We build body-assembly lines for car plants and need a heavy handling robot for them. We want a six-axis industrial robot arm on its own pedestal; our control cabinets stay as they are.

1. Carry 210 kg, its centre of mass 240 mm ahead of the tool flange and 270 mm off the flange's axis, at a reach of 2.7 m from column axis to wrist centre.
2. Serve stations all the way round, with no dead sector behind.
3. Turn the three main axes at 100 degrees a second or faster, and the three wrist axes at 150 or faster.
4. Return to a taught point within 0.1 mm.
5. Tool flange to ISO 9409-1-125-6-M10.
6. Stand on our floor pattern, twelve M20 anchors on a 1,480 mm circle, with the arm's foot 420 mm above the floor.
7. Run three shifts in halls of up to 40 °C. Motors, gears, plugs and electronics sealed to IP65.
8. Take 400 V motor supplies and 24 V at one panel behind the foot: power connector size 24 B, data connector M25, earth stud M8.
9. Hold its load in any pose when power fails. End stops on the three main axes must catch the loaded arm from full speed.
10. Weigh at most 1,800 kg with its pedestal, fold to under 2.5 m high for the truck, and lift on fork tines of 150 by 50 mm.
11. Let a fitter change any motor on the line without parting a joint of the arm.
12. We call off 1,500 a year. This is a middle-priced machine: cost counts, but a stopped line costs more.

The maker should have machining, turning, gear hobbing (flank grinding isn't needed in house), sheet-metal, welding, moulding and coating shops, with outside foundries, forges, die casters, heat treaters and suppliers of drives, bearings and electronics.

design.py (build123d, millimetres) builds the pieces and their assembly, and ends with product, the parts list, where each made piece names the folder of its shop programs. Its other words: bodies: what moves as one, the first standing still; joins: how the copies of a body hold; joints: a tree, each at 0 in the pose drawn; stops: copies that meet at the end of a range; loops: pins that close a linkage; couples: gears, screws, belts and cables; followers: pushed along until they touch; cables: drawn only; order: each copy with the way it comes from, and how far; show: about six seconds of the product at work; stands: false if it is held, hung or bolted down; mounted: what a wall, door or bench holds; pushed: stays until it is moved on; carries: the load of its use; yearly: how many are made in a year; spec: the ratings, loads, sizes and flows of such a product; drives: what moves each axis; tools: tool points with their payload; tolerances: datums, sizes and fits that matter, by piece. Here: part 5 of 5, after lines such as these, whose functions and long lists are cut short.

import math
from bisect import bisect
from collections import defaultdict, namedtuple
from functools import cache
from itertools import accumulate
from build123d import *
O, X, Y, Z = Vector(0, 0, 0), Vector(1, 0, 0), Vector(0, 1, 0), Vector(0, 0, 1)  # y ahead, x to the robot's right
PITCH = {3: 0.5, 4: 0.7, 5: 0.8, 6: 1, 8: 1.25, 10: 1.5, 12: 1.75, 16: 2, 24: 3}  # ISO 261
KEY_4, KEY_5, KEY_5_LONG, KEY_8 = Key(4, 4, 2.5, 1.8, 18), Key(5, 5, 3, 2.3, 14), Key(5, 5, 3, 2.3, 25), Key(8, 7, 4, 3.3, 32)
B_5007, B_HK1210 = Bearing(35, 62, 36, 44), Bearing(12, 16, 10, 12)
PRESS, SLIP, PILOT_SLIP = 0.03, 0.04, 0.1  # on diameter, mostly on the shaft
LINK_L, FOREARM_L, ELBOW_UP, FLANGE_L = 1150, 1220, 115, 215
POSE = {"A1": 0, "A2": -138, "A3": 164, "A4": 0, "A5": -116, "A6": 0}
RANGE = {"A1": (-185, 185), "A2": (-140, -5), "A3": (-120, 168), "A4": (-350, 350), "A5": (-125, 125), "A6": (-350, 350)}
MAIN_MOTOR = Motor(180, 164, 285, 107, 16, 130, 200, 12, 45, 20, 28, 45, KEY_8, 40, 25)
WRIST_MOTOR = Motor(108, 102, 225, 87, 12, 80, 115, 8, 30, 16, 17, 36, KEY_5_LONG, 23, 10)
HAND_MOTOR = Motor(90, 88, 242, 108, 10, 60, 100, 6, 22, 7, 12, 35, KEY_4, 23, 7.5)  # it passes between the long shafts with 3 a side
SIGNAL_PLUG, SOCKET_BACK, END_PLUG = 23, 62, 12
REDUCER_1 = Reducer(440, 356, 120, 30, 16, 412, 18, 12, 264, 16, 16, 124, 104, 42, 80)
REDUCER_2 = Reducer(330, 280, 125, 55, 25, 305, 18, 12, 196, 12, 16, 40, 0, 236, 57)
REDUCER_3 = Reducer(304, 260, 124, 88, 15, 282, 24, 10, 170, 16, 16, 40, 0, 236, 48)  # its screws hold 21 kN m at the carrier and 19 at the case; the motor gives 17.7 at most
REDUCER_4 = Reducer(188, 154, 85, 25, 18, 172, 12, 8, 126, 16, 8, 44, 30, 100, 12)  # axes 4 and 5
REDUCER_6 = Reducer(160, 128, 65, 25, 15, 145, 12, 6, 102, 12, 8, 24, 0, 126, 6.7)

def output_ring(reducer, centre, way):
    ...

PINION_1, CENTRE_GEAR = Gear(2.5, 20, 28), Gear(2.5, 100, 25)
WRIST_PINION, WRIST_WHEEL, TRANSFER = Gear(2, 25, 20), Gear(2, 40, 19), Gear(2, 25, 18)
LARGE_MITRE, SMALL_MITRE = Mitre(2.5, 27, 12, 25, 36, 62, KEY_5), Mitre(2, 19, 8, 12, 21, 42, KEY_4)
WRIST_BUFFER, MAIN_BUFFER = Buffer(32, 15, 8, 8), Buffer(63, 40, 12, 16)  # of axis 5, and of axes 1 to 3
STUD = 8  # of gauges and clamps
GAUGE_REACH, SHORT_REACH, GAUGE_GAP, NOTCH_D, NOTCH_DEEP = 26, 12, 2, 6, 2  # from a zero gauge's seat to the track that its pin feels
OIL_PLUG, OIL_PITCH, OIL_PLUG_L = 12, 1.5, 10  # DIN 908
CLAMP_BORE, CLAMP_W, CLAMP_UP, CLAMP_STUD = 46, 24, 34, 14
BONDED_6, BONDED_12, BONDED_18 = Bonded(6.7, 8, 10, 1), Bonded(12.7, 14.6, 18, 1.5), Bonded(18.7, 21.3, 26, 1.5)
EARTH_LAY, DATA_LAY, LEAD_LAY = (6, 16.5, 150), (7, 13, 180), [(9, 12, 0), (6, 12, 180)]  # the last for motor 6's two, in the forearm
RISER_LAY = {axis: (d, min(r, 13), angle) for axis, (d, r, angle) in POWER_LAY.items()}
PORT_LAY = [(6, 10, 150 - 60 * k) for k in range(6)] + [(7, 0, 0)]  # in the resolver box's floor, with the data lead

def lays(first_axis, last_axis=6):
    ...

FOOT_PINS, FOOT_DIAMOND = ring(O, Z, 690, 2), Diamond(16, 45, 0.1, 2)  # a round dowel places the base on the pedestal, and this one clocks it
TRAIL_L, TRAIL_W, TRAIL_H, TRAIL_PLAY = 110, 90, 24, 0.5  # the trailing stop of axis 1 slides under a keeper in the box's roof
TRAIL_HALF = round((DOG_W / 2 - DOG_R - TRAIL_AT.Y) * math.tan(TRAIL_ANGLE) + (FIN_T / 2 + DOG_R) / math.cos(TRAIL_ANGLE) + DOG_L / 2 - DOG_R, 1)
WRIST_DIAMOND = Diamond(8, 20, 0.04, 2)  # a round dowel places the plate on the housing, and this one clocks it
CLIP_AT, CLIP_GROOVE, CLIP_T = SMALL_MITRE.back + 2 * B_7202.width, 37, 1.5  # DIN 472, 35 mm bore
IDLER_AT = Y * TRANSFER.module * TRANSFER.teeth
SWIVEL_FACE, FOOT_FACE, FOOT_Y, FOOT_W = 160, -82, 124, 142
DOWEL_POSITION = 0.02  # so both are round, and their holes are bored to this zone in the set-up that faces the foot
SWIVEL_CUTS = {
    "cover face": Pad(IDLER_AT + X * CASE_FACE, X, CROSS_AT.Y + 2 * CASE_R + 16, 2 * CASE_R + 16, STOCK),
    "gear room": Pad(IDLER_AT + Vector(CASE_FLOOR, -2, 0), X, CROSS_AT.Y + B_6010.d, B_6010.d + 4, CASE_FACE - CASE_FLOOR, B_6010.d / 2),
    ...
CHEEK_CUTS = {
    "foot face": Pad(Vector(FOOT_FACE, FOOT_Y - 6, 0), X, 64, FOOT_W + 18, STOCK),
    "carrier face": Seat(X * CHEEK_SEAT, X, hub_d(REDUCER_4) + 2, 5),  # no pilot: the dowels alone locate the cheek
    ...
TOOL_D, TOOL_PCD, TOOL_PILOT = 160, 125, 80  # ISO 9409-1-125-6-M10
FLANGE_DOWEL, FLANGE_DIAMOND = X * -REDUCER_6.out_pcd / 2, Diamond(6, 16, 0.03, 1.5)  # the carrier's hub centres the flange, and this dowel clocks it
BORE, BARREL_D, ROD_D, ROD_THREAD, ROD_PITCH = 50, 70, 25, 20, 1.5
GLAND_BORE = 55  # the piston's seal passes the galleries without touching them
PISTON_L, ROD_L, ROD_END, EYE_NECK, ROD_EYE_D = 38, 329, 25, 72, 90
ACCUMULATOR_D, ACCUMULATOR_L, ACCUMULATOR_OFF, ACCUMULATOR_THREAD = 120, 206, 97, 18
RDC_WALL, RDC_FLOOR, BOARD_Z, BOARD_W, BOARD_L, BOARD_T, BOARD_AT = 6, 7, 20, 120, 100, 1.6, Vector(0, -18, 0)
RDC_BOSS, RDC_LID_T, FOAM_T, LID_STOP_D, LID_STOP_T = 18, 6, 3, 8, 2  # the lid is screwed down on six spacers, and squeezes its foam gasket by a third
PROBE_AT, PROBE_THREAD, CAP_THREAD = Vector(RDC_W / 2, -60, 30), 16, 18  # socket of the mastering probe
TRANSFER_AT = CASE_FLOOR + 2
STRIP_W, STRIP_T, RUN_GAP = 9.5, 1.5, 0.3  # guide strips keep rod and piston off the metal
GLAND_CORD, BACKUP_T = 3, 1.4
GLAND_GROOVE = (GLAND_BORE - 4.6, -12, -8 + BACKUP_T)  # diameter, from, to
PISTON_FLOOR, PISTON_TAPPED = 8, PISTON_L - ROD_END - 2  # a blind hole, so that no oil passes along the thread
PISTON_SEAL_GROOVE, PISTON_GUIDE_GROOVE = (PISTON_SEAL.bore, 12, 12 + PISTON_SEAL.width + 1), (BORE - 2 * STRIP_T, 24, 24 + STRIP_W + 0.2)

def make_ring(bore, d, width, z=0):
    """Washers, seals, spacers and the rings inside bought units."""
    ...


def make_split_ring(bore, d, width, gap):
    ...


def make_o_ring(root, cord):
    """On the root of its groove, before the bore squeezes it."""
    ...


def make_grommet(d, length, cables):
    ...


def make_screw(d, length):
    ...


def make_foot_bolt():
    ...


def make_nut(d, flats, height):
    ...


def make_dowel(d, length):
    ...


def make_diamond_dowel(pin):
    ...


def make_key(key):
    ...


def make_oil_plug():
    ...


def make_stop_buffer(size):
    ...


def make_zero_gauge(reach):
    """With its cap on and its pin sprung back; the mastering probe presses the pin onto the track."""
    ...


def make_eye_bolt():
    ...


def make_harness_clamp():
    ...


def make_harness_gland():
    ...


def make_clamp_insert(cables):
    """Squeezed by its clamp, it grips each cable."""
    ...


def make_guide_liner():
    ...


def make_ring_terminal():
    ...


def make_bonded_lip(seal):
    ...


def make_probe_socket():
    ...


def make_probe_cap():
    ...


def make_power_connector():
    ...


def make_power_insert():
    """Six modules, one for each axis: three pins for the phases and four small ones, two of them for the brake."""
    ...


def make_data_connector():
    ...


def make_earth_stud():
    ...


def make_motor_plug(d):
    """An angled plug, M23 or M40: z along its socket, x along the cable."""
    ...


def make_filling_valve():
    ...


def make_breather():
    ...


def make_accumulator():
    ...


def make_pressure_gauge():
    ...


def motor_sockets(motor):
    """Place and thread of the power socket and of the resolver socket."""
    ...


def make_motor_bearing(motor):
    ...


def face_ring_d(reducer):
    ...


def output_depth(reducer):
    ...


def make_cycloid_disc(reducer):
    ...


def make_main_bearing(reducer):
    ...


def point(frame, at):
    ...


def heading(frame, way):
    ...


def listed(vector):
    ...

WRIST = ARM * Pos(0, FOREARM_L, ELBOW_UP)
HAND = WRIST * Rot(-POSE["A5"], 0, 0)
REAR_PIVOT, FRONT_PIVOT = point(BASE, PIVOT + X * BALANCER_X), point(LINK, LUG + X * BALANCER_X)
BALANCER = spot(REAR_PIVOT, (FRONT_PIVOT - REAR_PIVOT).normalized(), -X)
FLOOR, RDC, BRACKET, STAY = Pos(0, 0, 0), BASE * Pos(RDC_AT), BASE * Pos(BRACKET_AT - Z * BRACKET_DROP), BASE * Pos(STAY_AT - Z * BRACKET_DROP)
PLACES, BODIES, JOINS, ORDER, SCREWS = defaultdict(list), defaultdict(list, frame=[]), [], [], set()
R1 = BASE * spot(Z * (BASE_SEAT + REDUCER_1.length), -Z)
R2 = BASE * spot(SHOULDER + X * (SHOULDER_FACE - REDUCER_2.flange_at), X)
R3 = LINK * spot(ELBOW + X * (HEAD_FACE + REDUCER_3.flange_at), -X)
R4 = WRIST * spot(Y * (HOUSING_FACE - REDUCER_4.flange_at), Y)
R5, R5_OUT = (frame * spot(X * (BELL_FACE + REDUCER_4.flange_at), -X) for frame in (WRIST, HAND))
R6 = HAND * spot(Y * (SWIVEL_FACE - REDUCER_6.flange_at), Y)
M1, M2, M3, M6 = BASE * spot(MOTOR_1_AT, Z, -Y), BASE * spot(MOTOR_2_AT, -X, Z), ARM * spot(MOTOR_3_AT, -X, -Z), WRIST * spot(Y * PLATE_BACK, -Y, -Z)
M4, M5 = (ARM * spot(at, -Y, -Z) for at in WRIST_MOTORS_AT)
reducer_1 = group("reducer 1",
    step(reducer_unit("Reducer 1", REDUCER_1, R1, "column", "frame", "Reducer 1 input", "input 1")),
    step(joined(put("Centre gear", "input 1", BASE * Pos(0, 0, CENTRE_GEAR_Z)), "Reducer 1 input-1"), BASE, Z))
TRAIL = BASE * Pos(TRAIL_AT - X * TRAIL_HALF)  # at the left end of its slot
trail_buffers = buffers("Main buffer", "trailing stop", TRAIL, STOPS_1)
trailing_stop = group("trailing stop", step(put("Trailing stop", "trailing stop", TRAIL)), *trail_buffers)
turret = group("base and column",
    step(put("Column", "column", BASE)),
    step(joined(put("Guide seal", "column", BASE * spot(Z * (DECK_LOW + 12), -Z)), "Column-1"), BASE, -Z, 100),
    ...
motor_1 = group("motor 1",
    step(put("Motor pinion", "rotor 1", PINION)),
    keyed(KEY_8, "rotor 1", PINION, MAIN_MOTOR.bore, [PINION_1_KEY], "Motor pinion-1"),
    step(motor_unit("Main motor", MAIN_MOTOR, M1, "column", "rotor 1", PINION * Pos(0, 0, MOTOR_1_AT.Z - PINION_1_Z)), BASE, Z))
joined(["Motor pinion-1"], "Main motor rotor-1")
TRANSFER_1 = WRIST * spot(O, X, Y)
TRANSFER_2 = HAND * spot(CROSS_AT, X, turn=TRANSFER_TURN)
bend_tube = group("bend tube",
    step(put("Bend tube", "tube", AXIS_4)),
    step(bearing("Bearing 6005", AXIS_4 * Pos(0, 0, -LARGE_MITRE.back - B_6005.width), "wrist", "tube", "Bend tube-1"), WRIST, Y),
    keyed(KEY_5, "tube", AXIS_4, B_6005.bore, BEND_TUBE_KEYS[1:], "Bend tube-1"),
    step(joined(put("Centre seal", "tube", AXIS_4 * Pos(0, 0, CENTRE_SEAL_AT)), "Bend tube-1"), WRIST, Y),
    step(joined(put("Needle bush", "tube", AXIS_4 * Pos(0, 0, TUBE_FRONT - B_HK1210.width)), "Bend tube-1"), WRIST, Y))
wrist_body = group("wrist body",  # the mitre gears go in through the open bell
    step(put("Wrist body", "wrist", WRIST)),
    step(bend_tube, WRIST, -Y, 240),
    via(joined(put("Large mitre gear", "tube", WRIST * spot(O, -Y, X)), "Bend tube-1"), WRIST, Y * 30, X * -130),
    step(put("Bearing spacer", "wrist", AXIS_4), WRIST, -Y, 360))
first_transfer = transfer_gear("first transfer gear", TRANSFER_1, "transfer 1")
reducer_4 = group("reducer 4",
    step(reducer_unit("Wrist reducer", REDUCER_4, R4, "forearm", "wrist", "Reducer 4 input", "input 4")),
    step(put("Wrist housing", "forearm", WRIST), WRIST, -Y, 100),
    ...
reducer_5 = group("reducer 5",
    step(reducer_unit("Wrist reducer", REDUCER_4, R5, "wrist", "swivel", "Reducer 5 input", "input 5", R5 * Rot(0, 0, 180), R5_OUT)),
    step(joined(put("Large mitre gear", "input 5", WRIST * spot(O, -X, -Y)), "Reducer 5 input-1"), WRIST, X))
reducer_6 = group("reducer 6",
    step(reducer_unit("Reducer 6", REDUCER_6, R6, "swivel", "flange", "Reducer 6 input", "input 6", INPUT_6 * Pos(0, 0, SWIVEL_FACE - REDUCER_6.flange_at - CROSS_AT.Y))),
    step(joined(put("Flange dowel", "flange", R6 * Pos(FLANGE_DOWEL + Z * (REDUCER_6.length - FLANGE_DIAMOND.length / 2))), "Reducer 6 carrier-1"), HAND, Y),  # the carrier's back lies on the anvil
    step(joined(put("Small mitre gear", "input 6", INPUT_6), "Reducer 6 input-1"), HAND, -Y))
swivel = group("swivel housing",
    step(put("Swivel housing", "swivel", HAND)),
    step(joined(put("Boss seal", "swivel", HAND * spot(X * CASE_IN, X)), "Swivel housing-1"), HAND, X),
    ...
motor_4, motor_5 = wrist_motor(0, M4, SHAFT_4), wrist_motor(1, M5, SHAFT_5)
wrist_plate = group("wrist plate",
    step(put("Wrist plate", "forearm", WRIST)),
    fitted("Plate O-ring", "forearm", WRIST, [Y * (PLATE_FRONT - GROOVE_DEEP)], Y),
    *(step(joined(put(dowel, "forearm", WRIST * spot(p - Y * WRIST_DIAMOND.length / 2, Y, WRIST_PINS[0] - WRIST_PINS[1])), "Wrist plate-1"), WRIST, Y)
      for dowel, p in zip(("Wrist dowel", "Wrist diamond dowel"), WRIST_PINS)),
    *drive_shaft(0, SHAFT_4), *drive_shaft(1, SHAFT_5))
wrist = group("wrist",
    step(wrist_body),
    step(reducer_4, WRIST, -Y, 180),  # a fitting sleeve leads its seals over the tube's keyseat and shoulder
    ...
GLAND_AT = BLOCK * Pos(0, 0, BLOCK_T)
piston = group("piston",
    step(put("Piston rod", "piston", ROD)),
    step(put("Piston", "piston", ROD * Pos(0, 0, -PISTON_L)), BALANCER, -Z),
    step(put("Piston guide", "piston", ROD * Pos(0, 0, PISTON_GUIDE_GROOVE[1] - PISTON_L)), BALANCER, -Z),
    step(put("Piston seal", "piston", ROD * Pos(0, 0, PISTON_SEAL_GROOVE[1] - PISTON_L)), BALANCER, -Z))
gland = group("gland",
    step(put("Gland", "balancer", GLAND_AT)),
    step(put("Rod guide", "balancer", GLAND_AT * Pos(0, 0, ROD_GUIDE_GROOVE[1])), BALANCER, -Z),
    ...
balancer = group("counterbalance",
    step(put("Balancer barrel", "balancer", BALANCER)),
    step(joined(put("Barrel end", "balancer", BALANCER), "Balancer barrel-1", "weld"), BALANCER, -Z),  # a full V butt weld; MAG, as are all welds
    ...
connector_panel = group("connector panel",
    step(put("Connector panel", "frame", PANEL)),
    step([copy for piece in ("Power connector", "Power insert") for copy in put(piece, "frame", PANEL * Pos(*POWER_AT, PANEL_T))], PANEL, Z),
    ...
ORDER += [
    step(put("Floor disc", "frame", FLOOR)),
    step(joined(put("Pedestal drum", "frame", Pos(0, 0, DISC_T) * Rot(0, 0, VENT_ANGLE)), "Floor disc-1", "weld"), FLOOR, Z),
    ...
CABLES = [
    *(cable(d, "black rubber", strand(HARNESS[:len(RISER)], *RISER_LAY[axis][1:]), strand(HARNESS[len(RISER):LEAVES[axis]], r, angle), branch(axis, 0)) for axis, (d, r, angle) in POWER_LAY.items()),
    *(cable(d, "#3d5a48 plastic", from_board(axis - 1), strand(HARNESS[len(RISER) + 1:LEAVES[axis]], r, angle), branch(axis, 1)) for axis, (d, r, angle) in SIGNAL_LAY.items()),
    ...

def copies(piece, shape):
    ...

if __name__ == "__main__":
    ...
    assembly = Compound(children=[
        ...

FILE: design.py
        *copies("Piston guide", make_split_ring(PISTON_GUIDE_GROOVE[0], BORE - SLIP, STRIP_W, 2)),  # Piston guide
        *copies("Gland O-ring", make_o_ring(GLAND_GROOVE[0], GLAND_CORD)),  # Gland O-ring
        *copies("Back-up ring", make_split_ring(GLAND_GROOVE[0], GLAND_BORE, BACKUP_T, 0.2)),  # Back-up ring
        *copies("Column grommet", make_grommet(101, 25, [*lays(1), EARTH_LAY])),  # Column grommet
        *copies("Forearm grommet", make_grommet(68.6, 20, lays(3, 5))),  # Forearm grommet
        *copies("Box grommet", make_grommet(41, RDC_FLOOR, PORT_LAY)),  # Box grommet
        *copies("Lid spacer", make_ring(5.3, LID_STOP_D, LID_STOP_T)),  # Lid spacer
        *copies("Filling valve", make_filling_valve()),  # Filling valve
        *copies("Breather", make_breather()),  # Breather
        *copies("Accumulator", make_accumulator()),  # Accumulator
        *copies("Pressure gauge", make_pressure_gauge()),  # Pressure gauge
        *copies("Bonded seal M6", make_ring(*BONDED_6[1:])),  # Bonded seal M6
        *copies("Bonded seal M6 lip", make_bonded_lip(BONDED_6)),  # Bonded seal M6 lip
        *copies("Bonded seal M12", make_ring(*BONDED_12[1:])),  # Bonded seal M12
        *copies("Bonded seal M12 lip", make_bonded_lip(BONDED_12)),  # Bonded seal M12 lip
        *copies("Bonded seal M18", make_ring(*BONDED_18[1:])),  # Bonded seal M18
        *copies("Bonded seal M18 lip", make_bonded_lip(BONDED_18)),  # Bonded seal M18 lip
        *copies("Oil plug", make_oil_plug()),  # Oil plug
        *copies("Wrist buffer", make_stop_buffer(WRIST_BUFFER)),  # Wrist buffer
        *copies("Main buffer", make_stop_buffer(MAIN_BUFFER)),  # Main buffer
        *copies("Zero gauge", make_zero_gauge(GAUGE_REACH)),  # Zero gauge
        *copies("Short zero gauge", make_zero_gauge(SHORT_REACH)),  # Short zero gauge
        *copies("Eye bolt", make_eye_bolt()),  # Eye bolt
        *copies("Harness clamp", make_harness_clamp()),  # Harness clamp
        *copies("Harness gland", make_harness_gland()),  # Harness gland
        *copies("Base insert", make_clamp_insert([*RISER_LAY.values(), DATA_LAY, EARTH_LAY])),  # Base insert
        *copies("Column insert", make_clamp_insert([*lays(3), EARTH_LAY])),  # Column insert
        *copies("Arm insert", make_clamp_insert(lays(3))),  # Arm insert
        *copies("Lead insert", make_clamp_insert(LEAD_LAY)),  # Lead insert
        *copies("Guide liner", make_guide_liner()),  # Guide liner
        *copies("Ring terminal", make_ring_terminal()),  # Ring terminal
        *copies("Probe socket", make_probe_socket()),  # Probe socket
        *copies("Probe cap", make_probe_cap()),  # Probe cap
        *copies("Power plug M40", make_motor_plug(MAIN_MOTOR.plug)),  # Power plug M40
        *copies("Power plug M23", make_motor_plug(WRIST_MOTOR.plug)),  # Power plug M23
        *copies("Resolver plug", make_motor_plug(SIGNAL_PLUG)),  # Resolver plug
        *copies("Power connector", make_power_connector()),  # Power connector
        *copies("Power insert", make_power_insert()),  # Power insert
        *copies("Data connector", make_data_connector()),  # Data connector
        *copies("Connector nut", make_nut(25, 30, 5)),  # Connector nut
        *copies("Earth stud", make_earth_stud()),  # Earth stud
        *copies("Key 4x18", make_key(KEY_4)),  # Key 4x18
        *copies("Key 5x14", make_key(KEY_5)),  # Key 5x14
        *copies("Key 5x25", make_key(KEY_5_LONG)),  # Key 5x25
        *copies("Key 8x32", make_key(KEY_8)),  # Key 8x32
        *copies("Foot bolt", make_foot_bolt()),  # Foot bolt
        *copies("Foot washer", make_ring(25, 44, 4)),  # Foot washer
        *copies("Nut M8", make_nut(8, 13, 6.8)),  # Nut M8
        *copies("Foot dowel", make_dowel(16, 45)),  # Foot dowel
        *copies("Foot diamond dowel", make_diamond_dowel(FOOT_DIAMOND)),  # Foot diamond dowel
        *copies("Wrist dowel", make_dowel(8, 20)),  # Wrist dowel
        *copies("Wrist diamond dowel", make_diamond_dowel(WRIST_DIAMOND)),  # Wrist diamond dowel
        *copies("Flange dowel", make_diamond_dowel(FLANGE_DIAMOND)),  # Flange dowel
        *copies("Idler pin", make_dowel(B_HK1210.bore, 32)),  # Idler pin
        *copies("Screw M3x8", make_screw(3, 8)),  # Screw M3x8
        *copies("Screw M4x8", make_screw(4, 8)),  # Screw M4x8
        *copies("Screw M5x12", make_screw(5, 12)),  # Screw M5x12
        *copies("Screw M5x20", make_screw(5, 20)),  # Screw M5x20
        *copies("Screw M6x16", make_screw(6, 16)),  # Screw M6x16
        *copies("Screw M6x20", make_screw(6, 20)),  # Screw M6x20
        *copies("Screw M6x25", make_screw(6, 25)),  # Screw M6x25
        *copies("Screw M6x30", make_screw(6, 30)),  # Screw M6x30
        *copies("Screw M8x16", make_screw(8, 16)),  # Screw M8x16
        *copies("Screw M8x25", make_screw(8, 25)),  # Screw M8x25
        *copies("Screw M8x30", make_screw(8, 30)),  # Screw M8x30
        *copies("Screw M10x30", make_screw(10, 30)),  # Screw M10x30
        *copies("Screw M10x35", make_screw(10, 35)),  # Screw M10x35
        *copies("Screw M10x140", make_screw(10, 140)),  # Screw M10x140
        *copies("Screw M12x35", make_screw(12, 35)),  # Screw M12x35
        *copies("Screw M12x40", make_screw(12, 40)),  # Screw M12x40
        *copies("Screw M12x45", make_screw(12, 45)),  # Screw M12x45
        *copies("Screw M12x110", make_screw(12, 110)),  # Screw M12x110
        *copies("Screw M16x35", make_screw(16, 35)),  # Screw M16x35
        *copies("Screw M16x55", make_screw(16, 55)),  # Screw M16x55
    ])


def made(material, finish, *names, **more):
    return {name: {"folder": name.lower().replace(" ", "_"), "material": material, "finish": finish, **more} for name in names}

def bought(name, grams, finish="steel", material="steel", *threads, **more):
    return {"bought": name, "grams": round(grams, 1 if grams > 1 else 2), "finish": finish, "material": material, **({"threads": list(threads)} if threads else {}), **more}


def thread(male, d, start, end, pitch=None):
    return {"male": male, "d": d, "pitch": pitch or PITCH[d], "from": listed(start), "to": listed(end)}


def plug_thread(male, d, at=O, way=Z):
    return thread(male, d, at + way * 2, at + way * 12, {23: 1, 40: 1.5}[d])


def motor_pieces(name, motor, sold_as):
    grams, sockets = 1000 * motor.kg, [plug_thread(True, d, at, X) for at, d in motor_sockets(motor)]
    return {f"{name} housing": bought(sold_as, 0.22 * grams, MOTOR_BLACK, "aluminium", *sockets), f"{name} stator": bought(sold_as, 0.37 * grams, "copper"),
            f"{name} rotor": bought(sold_as, 0.23 * grams), f"{name} bearing": bought(sold_as, STEEL * make_motor_bearing(motor).volume), f"{name} brake": bought(sold_as, 0.11 * grams, "blackened steel"),
            f"{name} resolver": bought(sold_as, 0.01 * grams, "brass"), f"{name} cap": bought(sold_as, 0.03 * grams, MOTOR_BLACK, "aluminium"),
            f"{name} end plug": bought(sold_as, 10, "zinc steel"), f"{name} O-ring": bought(sold_as, motor.pilot / 55, "black rubber", "rubber FKM")}


def reducer_pieces(name, reducer, sold_as, inputs):
    grams = 1000 * reducer.kg
    tapped = [thread(False, reducer.out_screw, p, p - Z * output_depth(reducer)) for p in output_ring(reducer, Z * reducer.length, Z)]
    return {f"{name} case": bought(sold_as, 0.22 * grams, ORANGE), f"{name} carrier": bought(sold_as, 0.42 * grams, "blackened steel", "steel", *tapped),
            f"{name} cycloid disc": bought(sold_as, STEEL * make_cycloid_disc(reducer).volume), f"{name} main bearing": bought(sold_as, STEEL * make_main_bearing(reducer).volume),
            f"{name} lip seal": bought(sold_as, 0.002 * grams, "black rubber", "rubber FKM"), f"{name} O-ring": bought(sold_as, reducer.spigot / 55, "black rubber", "rubber FKM"),
            f"{name} face O-ring": bought(sold_as, face_ring_d(reducer) / 55, "black rubber", "rubber FKM"),
            **{f"Reducer {axis} input": bought(sold_as, weight) for axis, weight in inputs.items()}}


def bearing_pieces(name, sold_as, grams):
    return {f"{name} outer ring": bought(sold_as, 0.7 * grams, "ground steel", "bearing steel"), f"{name} inner ring": bought(sold_as, 0.3 * grams, "ground steel", "bearing steel")}


def hinge(name, on, moves, frame, at, axis):
    joint = {"name": name, "type": "hinge", "on": on, "moves": moves, "at": listed(point(frame, at)), "axis": listed(heading(frame, axis))}
    return {**joint, "range": [end - POSE[name] for end in RANGE[name]]} if name in RANGE else joint


def spins(body, on, frame, at, axis):
    return hinge(body, on, body, frame, at, axis)


def couple(follows, drive, ratio, *between, **more):
    return {"follows": follows, "drive": drive, "ratio": ratio, "between": list(between), **more}


def drive(joint, motor, copy, rated, peak, speed, **more):
    return {"joint": joint, "by": [f"{motor} stator-{copy}", f"{motor} rotor-{copy}"], "rated": rated, "peak": peak, "speed": speed, "brake": True, **more}


def go(seconds, *angles):
    return {"move": {axis: angle - POSE[axis] for axis, angle in zip(POSE, angles)}, "seconds": seconds}


ORANGE, BASE_BLACK, MOTOR_BLACK, PALE, GREY = "#f4480e paint", "#1d2333 paint", "#232833 paint", "#e2e7d8 paint", "#9db5ad paint"
STEEL = 0.00785  # g a mm3
POWER_SOCKET = "heavy-duty connector size 24 B, bulkhead, 690 V 40 A, six modules of 3 power and 4 brake contacts, earthed frame"
PLUG_THREAD = thread(True, OIL_PLUG, O, Z * -OIL_PLUG_L, OIL_PITCH)
WRIST_STAGE = WRIST_WHEEL.teeth / WRIST_PINION.teeth

product = {
    "name": "Six-axis industrial robot, 210 kg, 2.7 m, on a pedestal",
    "yearly": 1500,
    "pieces": {
        **made("structural steel S355", PALE, "Floor disc"),
        **made("mild steel S235", PALE, "Pedestal drum", "Pedestal top", "Gusset"),
        **made("ductile iron", BASE_BLACK, "Base"),
        **made("ductile iron", ORANGE, "Column", "Link arm", "Forearm", "Wrist housing", "Wrist body", "Swivel housing", "Swivel cheek"),
        **made("structural steel S355", GREY, "Fork pocket"),
        **made("mild steel S235", "#a3bcc0 paint", "Connector plate", "Connector panel"),
        **made("structural steel S355", "blackened steel", "Stop keeper"),
        **made("steel C45", "blackened steel", "Trailing stop"),
        **made("structural steel S355", "zinc steel", "Harness bracket", "Gauge holder", "Short gauge holder"),
        **made("structural steel S355", MOTOR_BLACK, "Harness stay"),
        **made("rubber NBR", "black rubber", "Connector gasket", "Panel gasket", "Gear gasket"),
        **made("foam", "black rubber", "Resolver gasket"),  # closed-cell EPDM
        **made("aluminium 5052-H32", ORANGE, "Tail cover", "Gear cover", "Cheek cover"),
        **made("aluminium 5052-H32", BASE_BLACK, "Resolver lid"),
        **made("aluminium A356", BASE_BLACK, "Resolver box"),
        **made("FR4", "green", "Resolver board"),
        **made("aluminium 6061-T6", ORANGE, "Wrist plate"),
        **made("structural steel S355", "steel", "Cable guide", "Drive shaft", "Bearing spacer"),
        **made("case-hardening steel 16MnCr5", "steel", "Shaft stub"),
        **made("alloy steel 42CrMo4", "steel", "Motor pinion", "Centre gear", "Roll wheel", "Bend wheel", "Shaft pinion", "Transfer gear", "Idler gear"),
        **made("alloy steel 42CrMo4", "steel", "Pinion shaft", "Coupling sleeve", "Spline sleeve", "Bend tube"),
        **made("hardened shaft steel", "ground steel", "Centre shaft"),
        **made("alloy steel 42CrMo4", "blackened steel", "Tool flange", "Rear pin", "Front pin"),
        **made("structural steel S355", MOTOR_BLACK, "Balancer barrel", "Barrel end", "Rear eye", "Balancer block"),
        **made("cast iron", MOTOR_BLACK, "Gland"),
        **made("cast iron", "steel", "Piston", threads=[thread(False, ROD_THREAD, Z * PISTON_L, Z * PISTON_TAPPED, ROD_PITCH)]),
        **made("steel C45", "chrome", "Piston rod", threads=[thread(True, ROD_THREAD, Z * -4, Z * -ROD_END, ROD_PITCH), thread(True, ROD_THREAD, Z * (ROD_L + 4), Z * (ROD_L + ROD_END), ROD_PITCH)]),
        **made("ductile iron", MOTOR_BLACK, "Rod eye", threads=[thread(False, ROD_THREAD, Z * -EYE_NECK, Z * (ROD_END + 3 - EYE_NECK), ROD_PITCH)]),
        **motor_pieces("Main motor", MAIN_MOTOR, "AC servomotor 400 V 5.5 kW, 27 N m rated, 75 N m peak, 180 flange, 5000 rpm, sealed hollow shaft, 24 V brake, resolver, Pt1000 winding sensor"),
        **motor_pieces("Wrist motor", WRIST_MOTOR, "AC servomotor 400 V 3.5 kW, 10.2 N m rated, 30 N m peak, 108 flange, 5000 rpm, sealed hollow shaft, 24 V brake, resolver, Pt1000 winding sensor"),
        **motor_pieces("Hand motor", HAND_MOTOR, "AC servomotor 400 V 2.9 kW, 7 N m rated, 20 N m peak, 90 flange, 5000 rpm, sealed hollow shaft, 24 V brake, resolver, Pt1000 winding sensor"),
        **reducer_pieces("Reducer 1", REDUCER_1, "hollow cycloidal reducer 440, 42:1, 3100 N m, with main bearings", {1: 4100}),
        **reducer_pieces("Reducer 2", REDUCER_2, "cycloidal reducer 330, 236:1, 4900 N m, with main bearings", {2: 2000}),
        **reducer_pieces("Reducer 3", REDUCER_3, "cycloidal reducer 304, 236:1, 4900 N m, with main bearings", {3: 1800}),
        **reducer_pieces("Wrist reducer", REDUCER_4, "cycloidal reducer 188, 100:1, 1250 N m, with main bearings", {4: 830, 5: 910}),
        **reducer_pieces("Reducer 6", REDUCER_6, "cycloidal reducer 160, 126:1, 620 N m, with main bearings", {6: 240}),
        "Large mitre gear": bought("hardened mitre gear, module 2.5, 27 teeth, bore 25 with 5 mm keyway", 330),
        "Small mitre gear": bought("hardened mitre gear, module 2, 19 teeth, bore 12 with 4 mm keyway", 75),
        **bearing_pieces("Bearing 7202", "angular contact ball bearing 7202 B, 15 x 35 x 11, 40 degrees, ground for pairing", 45),
        **bearing_pieces("Bearing 6005", "deep groove ball bearing 6005 C3, 25 x 47 x 12", 80),
        **bearing_pieces("Bearing 6203", "deep groove ball bearing 6203 C3, 17 x 40 x 12", 65),
        **bearing_pieces("Bearing 6010", "sealed deep groove ball bearing 6010-2RS, 50 x 80 x 16", 260),
        **bearing_pieces("Eye bearing", "sealed locating roller bearing SL045007-PP, 35 x 62 x 36", 470),
        "Needle bush": bought("drawn cup needle bearing HK 1210, 12 x 16 x 10", 5, "ground steel", "bearing steel"),
        "Circlip": bought("internal circlip DIN 472, 35 x 1.5", 3.5, "blackened steel", "spring steel", flexible=True),
        "Shaft circlip": bought("external circlip DIN 471, 12 x 1", 0.5, "blackened steel", "spring steel", flexible=True),
        "Wave washer": bought("wave spring washer for bearing 6203, 39.6 x 33.2 x 0.5, 70 N", 1.4, "steel", "spring steel", flexible=True),
        "Thrust washer": bought("thrust washer ISO 6525, 12 x 24 x 1.5, PTFE on bronze and steel", 3.8, "bronze"),
        "Mitre shim": bought("shim ring 12 x 18 x 0.5, steel, DIN 988", 0.6), "Play shim": bought("shim ring 12 x 18 x 1, steel, DIN 988", 1.1),
        "Plate O-ring": bought("O-ring 188 x 1.9", 3.1, "black rubber", "rubber FKM"),
        "Stub O-ring": bought("O-ring 19 x 2", 0.4, "black rubber", "rubber FKM"),
        "Grease cap": bought("sealing cap DIN 443, 22", 5.5),
        "Guide seal": bought("rotary shaft seal 100 x 120 x 12", 70, "black rubber", "rubber FKM"),
        "Shaft seal": bought("rotary shaft seal 20 x 35 x 7", 10, "black rubber", "rubber FKM"),
        "Boss seal": bought("rotary shaft seal 50 x 58 x 4", 3, "black rubber", "rubber NBR"),
        "Tube seal": bought("rotary shaft seal 28 x 44 x 6", 11, "black rubber", "rubber FKM"),
        "Centre seal": bought("rotary shaft seal for needle bearings, G 12 x 16 x 3", 0.5, "black rubber", "rubber NBR"),
        "Transfer seal": bought("rotary shaft seal 22 x 35 x 7", 9, "black rubber", "rubber FKM"),
        "Rod wiper": bought("rod wiper 25 x 33 x 5", 2, "black rubber", "rubber NBR"),
        "Rod seal": bought("hydraulic rod seal 25 x 35 x 7, polyurethane u-cup, 400 bar", 3.2, "blue rubber", "polyurethane rubber, 93 Shore A"),
        "Piston seal": bought("hydraulic piston seal 40 x 50 x 7, polyurethane u-cup, 400 bar", 4.8, "blue rubber", "polyurethane rubber, 93 Shore A"),
        **{name: bought(f"guide strip 9.5 x 1.5, bronze-filled PTFE, cut for {d}", d / 7.2, "#7a5a3a plastic", "PTFE", flexible=True) for name, d in (("Rod guide", ROD_D), ("Piston guide", BORE))},
        "Back-up ring": bought("slit back-up ring 50.4 x 55 x 1.4, PTFE", 1.1, "white plastic", "PTFE", flexible=True),
        "Gland O-ring": bought("O-ring 50 x 3, 90 Shore A", 1.4, "black rubber", "rubber NBR"),
        "Column grommet": bought("split cable grommet 100, for 13 cables", 250, "black rubber", "rubber EPDM"),
        "Forearm grommet": bought("split cable grommet 67, for 6 cables", 95, "black rubber", "rubber EPDM"),
        "Box grommet": bought("split cable grommet 40, for 7 cables", 17, "black rubber", "rubber EPDM"),
        "Lid spacer": bought("round spacer M5 x 2, bore 5.3, outside 8, aluminium", 0.2, "aluminium", "aluminium"),
        "Filling valve": bought("test and filling coupling with check valve and cap, M12 x 1.5, 630 bar", 55, "zinc steel", "steel", PLUG_THREAD),
        "Breather": bought("sintered breather M5", 4, "brass", "brass", thread(True, 5, O, Z * -6)),
        "Accumulator": bought("diaphragm accumulator 1 l, 350 bar, M18 x 1.5", 4800, MOTOR_BLACK, "steel", thread(True, ACCUMULATOR_THREAD, O, Z * -13, 1.5)),
        "Pressure gauge": bought("pressure gauge 50 mm, 0 to 400 bar, back entry M12 x 1.5", 140, "stainless steel", "stainless steel", PLUG_THREAD),
        "Oil plug": bought("screw plug DIN 908 M12 x 1.5 with seal", 12, "zinc steel", "steel", PLUG_THREAD),
        **{name: bought(f"stop buffer {size.d} x {size.height}, polyurethane on a steel plate, M{size.stud} stud", grams, "black rubber", "steel", thread(True, size.stud, O, Z * -size.length))
           for name, size, grams in (("Wrist buffer", WRIST_BUFFER, 30), ("Main buffer", MAIN_BUFFER, 230))},
        **{name: bought(f"mastering gauge cartridge M8, sprung pin, reach {reach}, stroke 5.5", 16, "zinc steel", "steel", thread(True, STUD, O, Z * -STUD))
           for name, reach in (("Zero gauge", GAUGE_REACH), ("Short zero gauge", SHORT_REACH))},
        "Eye bolt": bought("lifting eye bolt DIN 580 M16", 280, ORANGE, "steel", thread(True, 16, O, Z * -27)),
        "Harness clamp": bought("harness clamp 46 with M8 stud", 45, "black plastic", "PA6", thread(True, STUD, O, Z * -CLAMP_STUD)),
        "Harness gland": bought("flanged strain relief clamp 46", 60, "black plastic", "PA6"),
        **{f"{where} insert": bought(f"split strain relief grommet 46, for {count} cables", 38, "black rubber", "rubber EPDM") for where, count in (("Base", 8), ("Column", 9), ("Arm", 8), ("Lead", 2))},
        "Guide liner": bought("cable protection sleeve 90 x 3 with collar, polyethylene", 175, "black plastic", "HDPE"),
        "Ring terminal": bought("crimp ring terminal M8, 10 mm2", 4.5, "tin", "copper"),
        "Probe socket": bought("panel socket M16, 4 poles", 20, "nickel", "brass", thread(True, PROBE_THREAD, O, Z * -10, 1.5), thread(True, CAP_THREAD, Z * 2, Z * 10, 1)),
        "Probe cap": bought("screw cap M18 x 1", 4, "#c0281e plastic", "PA6", thread(False, CAP_THREAD, Z * 2, Z * 10, 1)),
        **{f"Bonded seal M{size}{part}": bought(f"bonded seal M{size}, {seal.bore} x {seal.d} x {seal.t}, nitrile, 400 bar", grams * (size / 12) ** 2 * seal.t / 1.5, finish, material)
           for size, seal in ((6, BONDED_6), (12, BONDED_12), (18, BONDED_18)) for part, grams, finish, material in (("", 1, "zinc steel", "steel"), (" lip", 0.1, "black rubber", "rubber NBR"))},
        "Power plug M40": bought("angled M40 power plug, keyed, 6 poles, 630 V 70 A", 420, "nickel", "zinc", plug_thread(False, MAIN_MOTOR.plug)),
        "Power plug M23": bought("angled M23 power plug, keyed, 6 poles, 630 V 28 A", 110, "nickel", "zinc", plug_thread(False, WRIST_MOTOR.plug)),
        "Resolver plug": bought("angled M23 signal plug, keyed, 12 poles", 100, "nickel", "zinc", plug_thread(False, SIGNAL_PLUG)),
        "Power connector": bought(POWER_SOCKET, 190, GREY, "aluminium"), "Power insert": bought(POWER_SOCKET, 230, "#1d2333 plastic", "PC"),
        "Data connector": bought("circular data connector M25, 24 V and bus", 60, "blackened steel", "brass", thread(True, 25, O, Z * -14, 1.5)),
        "Connector nut": bought("lock nut M25 x 1.5", 12, "nickel", "brass", thread(False, 25, O, Z * 5, 1.5)),
        "Earth stud": bought("earth stud M8 with toothed collar", 34, "zinc steel", "brass", thread(True, 8, O, Z * -16)),
        **{f"Key {key.w}x{key.length}": bought(f"parallel key DIN 6885 {key.w} x {key.h} x {key.length}", key.w * key.h * key.length / 135) for key in (KEY_4, KEY_5, KEY_5_LONG, KEY_8)},
        "Foot bolt": {"bought": "ISO4017 M24x60"}, "Foot washer": {"bought": "ISO7089 M24"}, "Nut M8": {"bought": "ISO4032 M8"},
        "Foot dowel": {"bought": "ISO2338 16x45"}, "Wrist dowel": {"bought": "ISO2338 8x20"},
        **{name: bought(f"diamond locating pin, hardened and ground, {pin.d} p6 x {pin.length}, head {pin.d - pin.slip:g} with lands of {pin.land}", STEEL * make_diamond_dowel(pin).volume, "ground steel")
           for name, pin in (("Foot diamond dowel", FOOT_DIAMOND), ("Wrist diamond dowel", WRIST_DIAMOND), ("Flange dowel", FLANGE_DIAMOND))},
        "Idler pin": bought("hardened and ground pin 12 h6 x 32", 28, "ground steel", "bearing steel"),
        **{f"Screw M{d}x{length}": {"bought": f"ISO4762 M{d}x{length}", "finish": "blackened steel"} for d, length in sorted(SCREWS)},  # grade 12.9, torqued; these and the rod's threads are set with threadlocker
    },
    "bodies": BODIES,
    "joins": JOINS,
    # The ranges are the controller's, and it brakes at their ends. Buffers stand 2 degrees beyond those of A1, A2, A3 and A5; A4 and A6 carry no cable and need none
    # Each zero gauge finds its notch with A2 at -90, A3 at 90 and the other axes at 0
    "joints": [
        hinge("A1", "frame", "column", R1, O, Z), hinge("A2", "column", "link arm", R2, O, -Z), hinge("A3", "link arm", "forearm", R3, O, Z),
        hinge("A4", "forearm", "wrist", R4, O, Z), hinge("A5", "wrist", "swivel", WRIST, O, -X), hinge("A6", "swivel", "flange", R6, O, Z),
        spins("input 1", "column", R1, O, Z), spins("rotor 1", "column", M1, O, -Z), spins("rotor 2", "column", M2, O, Z), spins("rotor 3", "forearm", M3, O, Z),
        spins("input 4", "forearm", R4, O, Z), spins("rotor 4", "forearm", M4, O, -Z),
        spins("input 5", "wrist", R5, O, Z), spins("tube", "wrist", WRIST, Y * -LARGE_MITRE.back, Y), spins("rotor 5", "forearm", M5, O, -Z),
        spins("input 6", "swivel", R6, O, Z), spins("transfer 2", "swivel", TRANSFER_2, Z * CLIP_AT, Z), spins("idler", "swivel", HAND, IDLER_AT + X * TRANSFER_AT, X),
        spins("transfer 1", "wrist", TRANSFER_1, Z * CLIP_AT, Z), spins("rotor 6", "wrist", M6, O, -Z),
        hinge("balancer pivot", "column", "balancer", FLOOR, REAR_PIVOT, X),
        {"name": "balancer stroke", "type": "slide", "on": "balancer", "moves": "piston", "at": listed(GLAND_AT.position), "axis": listed(heading(BALANCER, Z)), "range": [-61, 213]},
        {"name": "trailing stop", "type": "slide", "on": "frame", "moves": "trailing stop", "at": listed(point(TRAIL, Z * TRAIL_H / 2)), "axis": [1, 0, 0], "range": [0, 2 * TRAIL_HALF]},
    ],
    "stops": [{"joint": "trailing stop", "at": at, "between": [*buffer["put"], "Base-1"]} for at, buffer in zip((0, 2 * TRAIL_HALF), trail_buffers)],
    "followers": [{"joint": "trailing stop", "between": ["Trailing stop-1", "Column-1"], "pushed": True}],
    "loops": [{"between": ["piston", "link arm"], "at": listed(FRONT_PIVOT), "axis": [1, 0, 0]}],
    "couples": [
        couple("input 1", "A1", REDUCER_1.ratio, "Reducer 1 input-1", "Reducer 1 cycloid disc-1", unit=True),
        couple("rotor 1", "input 1", -CENTRE_GEAR.teeth / PINION_1.teeth, "Motor pinion-1", "Centre gear-1"),
        couple("rotor 2", "A2", -REDUCER_2.ratio, "Reducer 2 input-1", "Reducer 2 cycloid disc-1", unit=True),
        couple("rotor 3", "A3", -REDUCER_3.ratio, "Reducer 3 input-1", "Reducer 3 cycloid disc-1", unit=True),
        couple("input 4", "A4", -REDUCER_4.ratio, "Reducer 4 input-1", "Wrist reducer cycloid disc-1", unit=True),
        couple("rotor 4", "input 4", -WRIST_STAGE, "Shaft pinion-1", "Roll wheel-1"),
        couple("input 5", "A5", -REDUCER_4.ratio, "Reducer 5 input-1", "Wrist reducer cycloid disc-3", unit=True),
        couple("tube", "input 5", 1, "Large mitre gear-1", "Large mitre gear-2"),
        couple("rotor 5", "tube", -WRIST_STAGE, "Shaft pinion-2", "Bend wheel-1"),
        couple("input 6", "A6", -REDUCER_6.ratio, "Reducer 6 input-1", "Reducer 6 cycloid disc-1", unit=True),
        couple("transfer 2", "input 6", -1, "Small mitre gear-2", "Small mitre gear-1"),
        couple("idler", "transfer 2", -1, "Idler gear-1", "Transfer gear-2"),
        couple("transfer 1", "idler", -1, "Transfer gear-1", "Idler gear-1"),
        couple("rotor 6", "transfer 1", 1, "Small mitre gear-4", "Small mitre gear-3"),
    ],
    "drives": [  # the reducers' ratings; the motors give more. The rated load at full stretch asks 4860 N m of A2 beside the counterbalance, 4800 of A3, 1140 of A4 and A5 and 556 of A6
        drive("A1", "Main motor", 1, 3100, 7800, 123), drive("A2", "Main motor", 2, 4900, 12250, 115), drive("A3", "Main motor", 3, 4900, 12250, 112),
        drive("A4", "Wrist motor", 1, 1250, 3100, 179), drive("A5", "Wrist motor", 2, 1250, 3100, 172, **{"with": "A4"}), drive("A6", "Hand motor", 1, 620, 1550, 219, **{"with": "A4"}),  # motor 6 turns with A5 as well
    ],
    "tools": [{"on": "Tool flange-1", "at": listed(point(HAND, Y * FLANGE_L)), "payload_kg": 210}],  # the rated load lies 240 ahead of the flange and 270 off its axis
    "carries": [{"on": ["Tool flange-1"], "newtons": 2060}],
    # Rails, all from the cabinet, which is left out:
    #   six inverter outputs, 3 x 400 V, by the power connector: 14 A (38 A peak) to each of motors 1 to 3 on 4 x 2.5 mm2, 8 A (23 A peak) to motors 4 to 6 on 4 x 1.5 mm2
    #   brakes, 24 V 6 A in all, by the power connector: one pair in each power cable, from the cabinet's brake outputs
    #   logic, 24 V 0.3 A, by the data connector and the grey lead to the resolver board, which makes its own 12 V and 3.3 V
    # Cables 1 to 6 take motor and brake to each power plug. Cables 7 to 12 take resolver and winding sensor from each resolver plug to J1 to J6 of the board.
    # Cable 13 is the data lead to J7, cable 17 the mastering probe's to J8. The stop button is on the pendant; it cuts the inverters and the brake rail. Fuses and overload trips are the cabinet's.
    # Earth, 10 mm2: cable 14 from the stud to the power connector, 15 from the stud to the base, 16 from the base to the link arm. The base's bare sole and its bolts bond the pedestal.
    # The earth core of each power cable bonds its motor and, by the bare flange, the column or the forearm.
    "cables": CABLES,
    "order": ORDER,
    "show": [
        go(1.4, 0, -90, 90, 0, 0, 0), go(1.2, 70, -45, 80, 0, 55, 90), go(0.8, 70, -80, 85, 0, 85, 90),
        go(1.6, -115, -70, 60, 180, -60, -180), go(1, -115, -40, 70, 180, -60, -90), go(1.6, *POSE.values()),
    ],
    "tolerances": {piece: {"datums": [[FOOT_FACE, FOOT_Y, 0], listed(pins.points[0] + pins.way * pins.depth / 2)],
                           "features": [{"at": listed(p + pins.way * pins.depth / 2), "size": "H7", "position": DOWEL_POSITION} for p in pins.points]}
                   for piece, pins in (("Swivel housing", SWIVEL_CUTS["pins"]), ("Swivel cheek", CHEEK_CUTS["pins"]))},
    "stands": False,
    "mounted": ["Floor disc-1"],  # by the site's twelve M20 anchors
    "spec": {
        "grams": 1070000 + 460000 + 12000,  # the arm, and estimates for pedestal and fork pockets
        "volts": 400,
        "ip": 65,  # of motors, gear rooms, plugs and resolver box; the base and the link arm are open below
        "mates": [["Tool flange-1", f"PCD {TOOL_PCD}"]],
        "loads": [{"in": "Balancer barrel-1", "bar": 350}],
    },
}
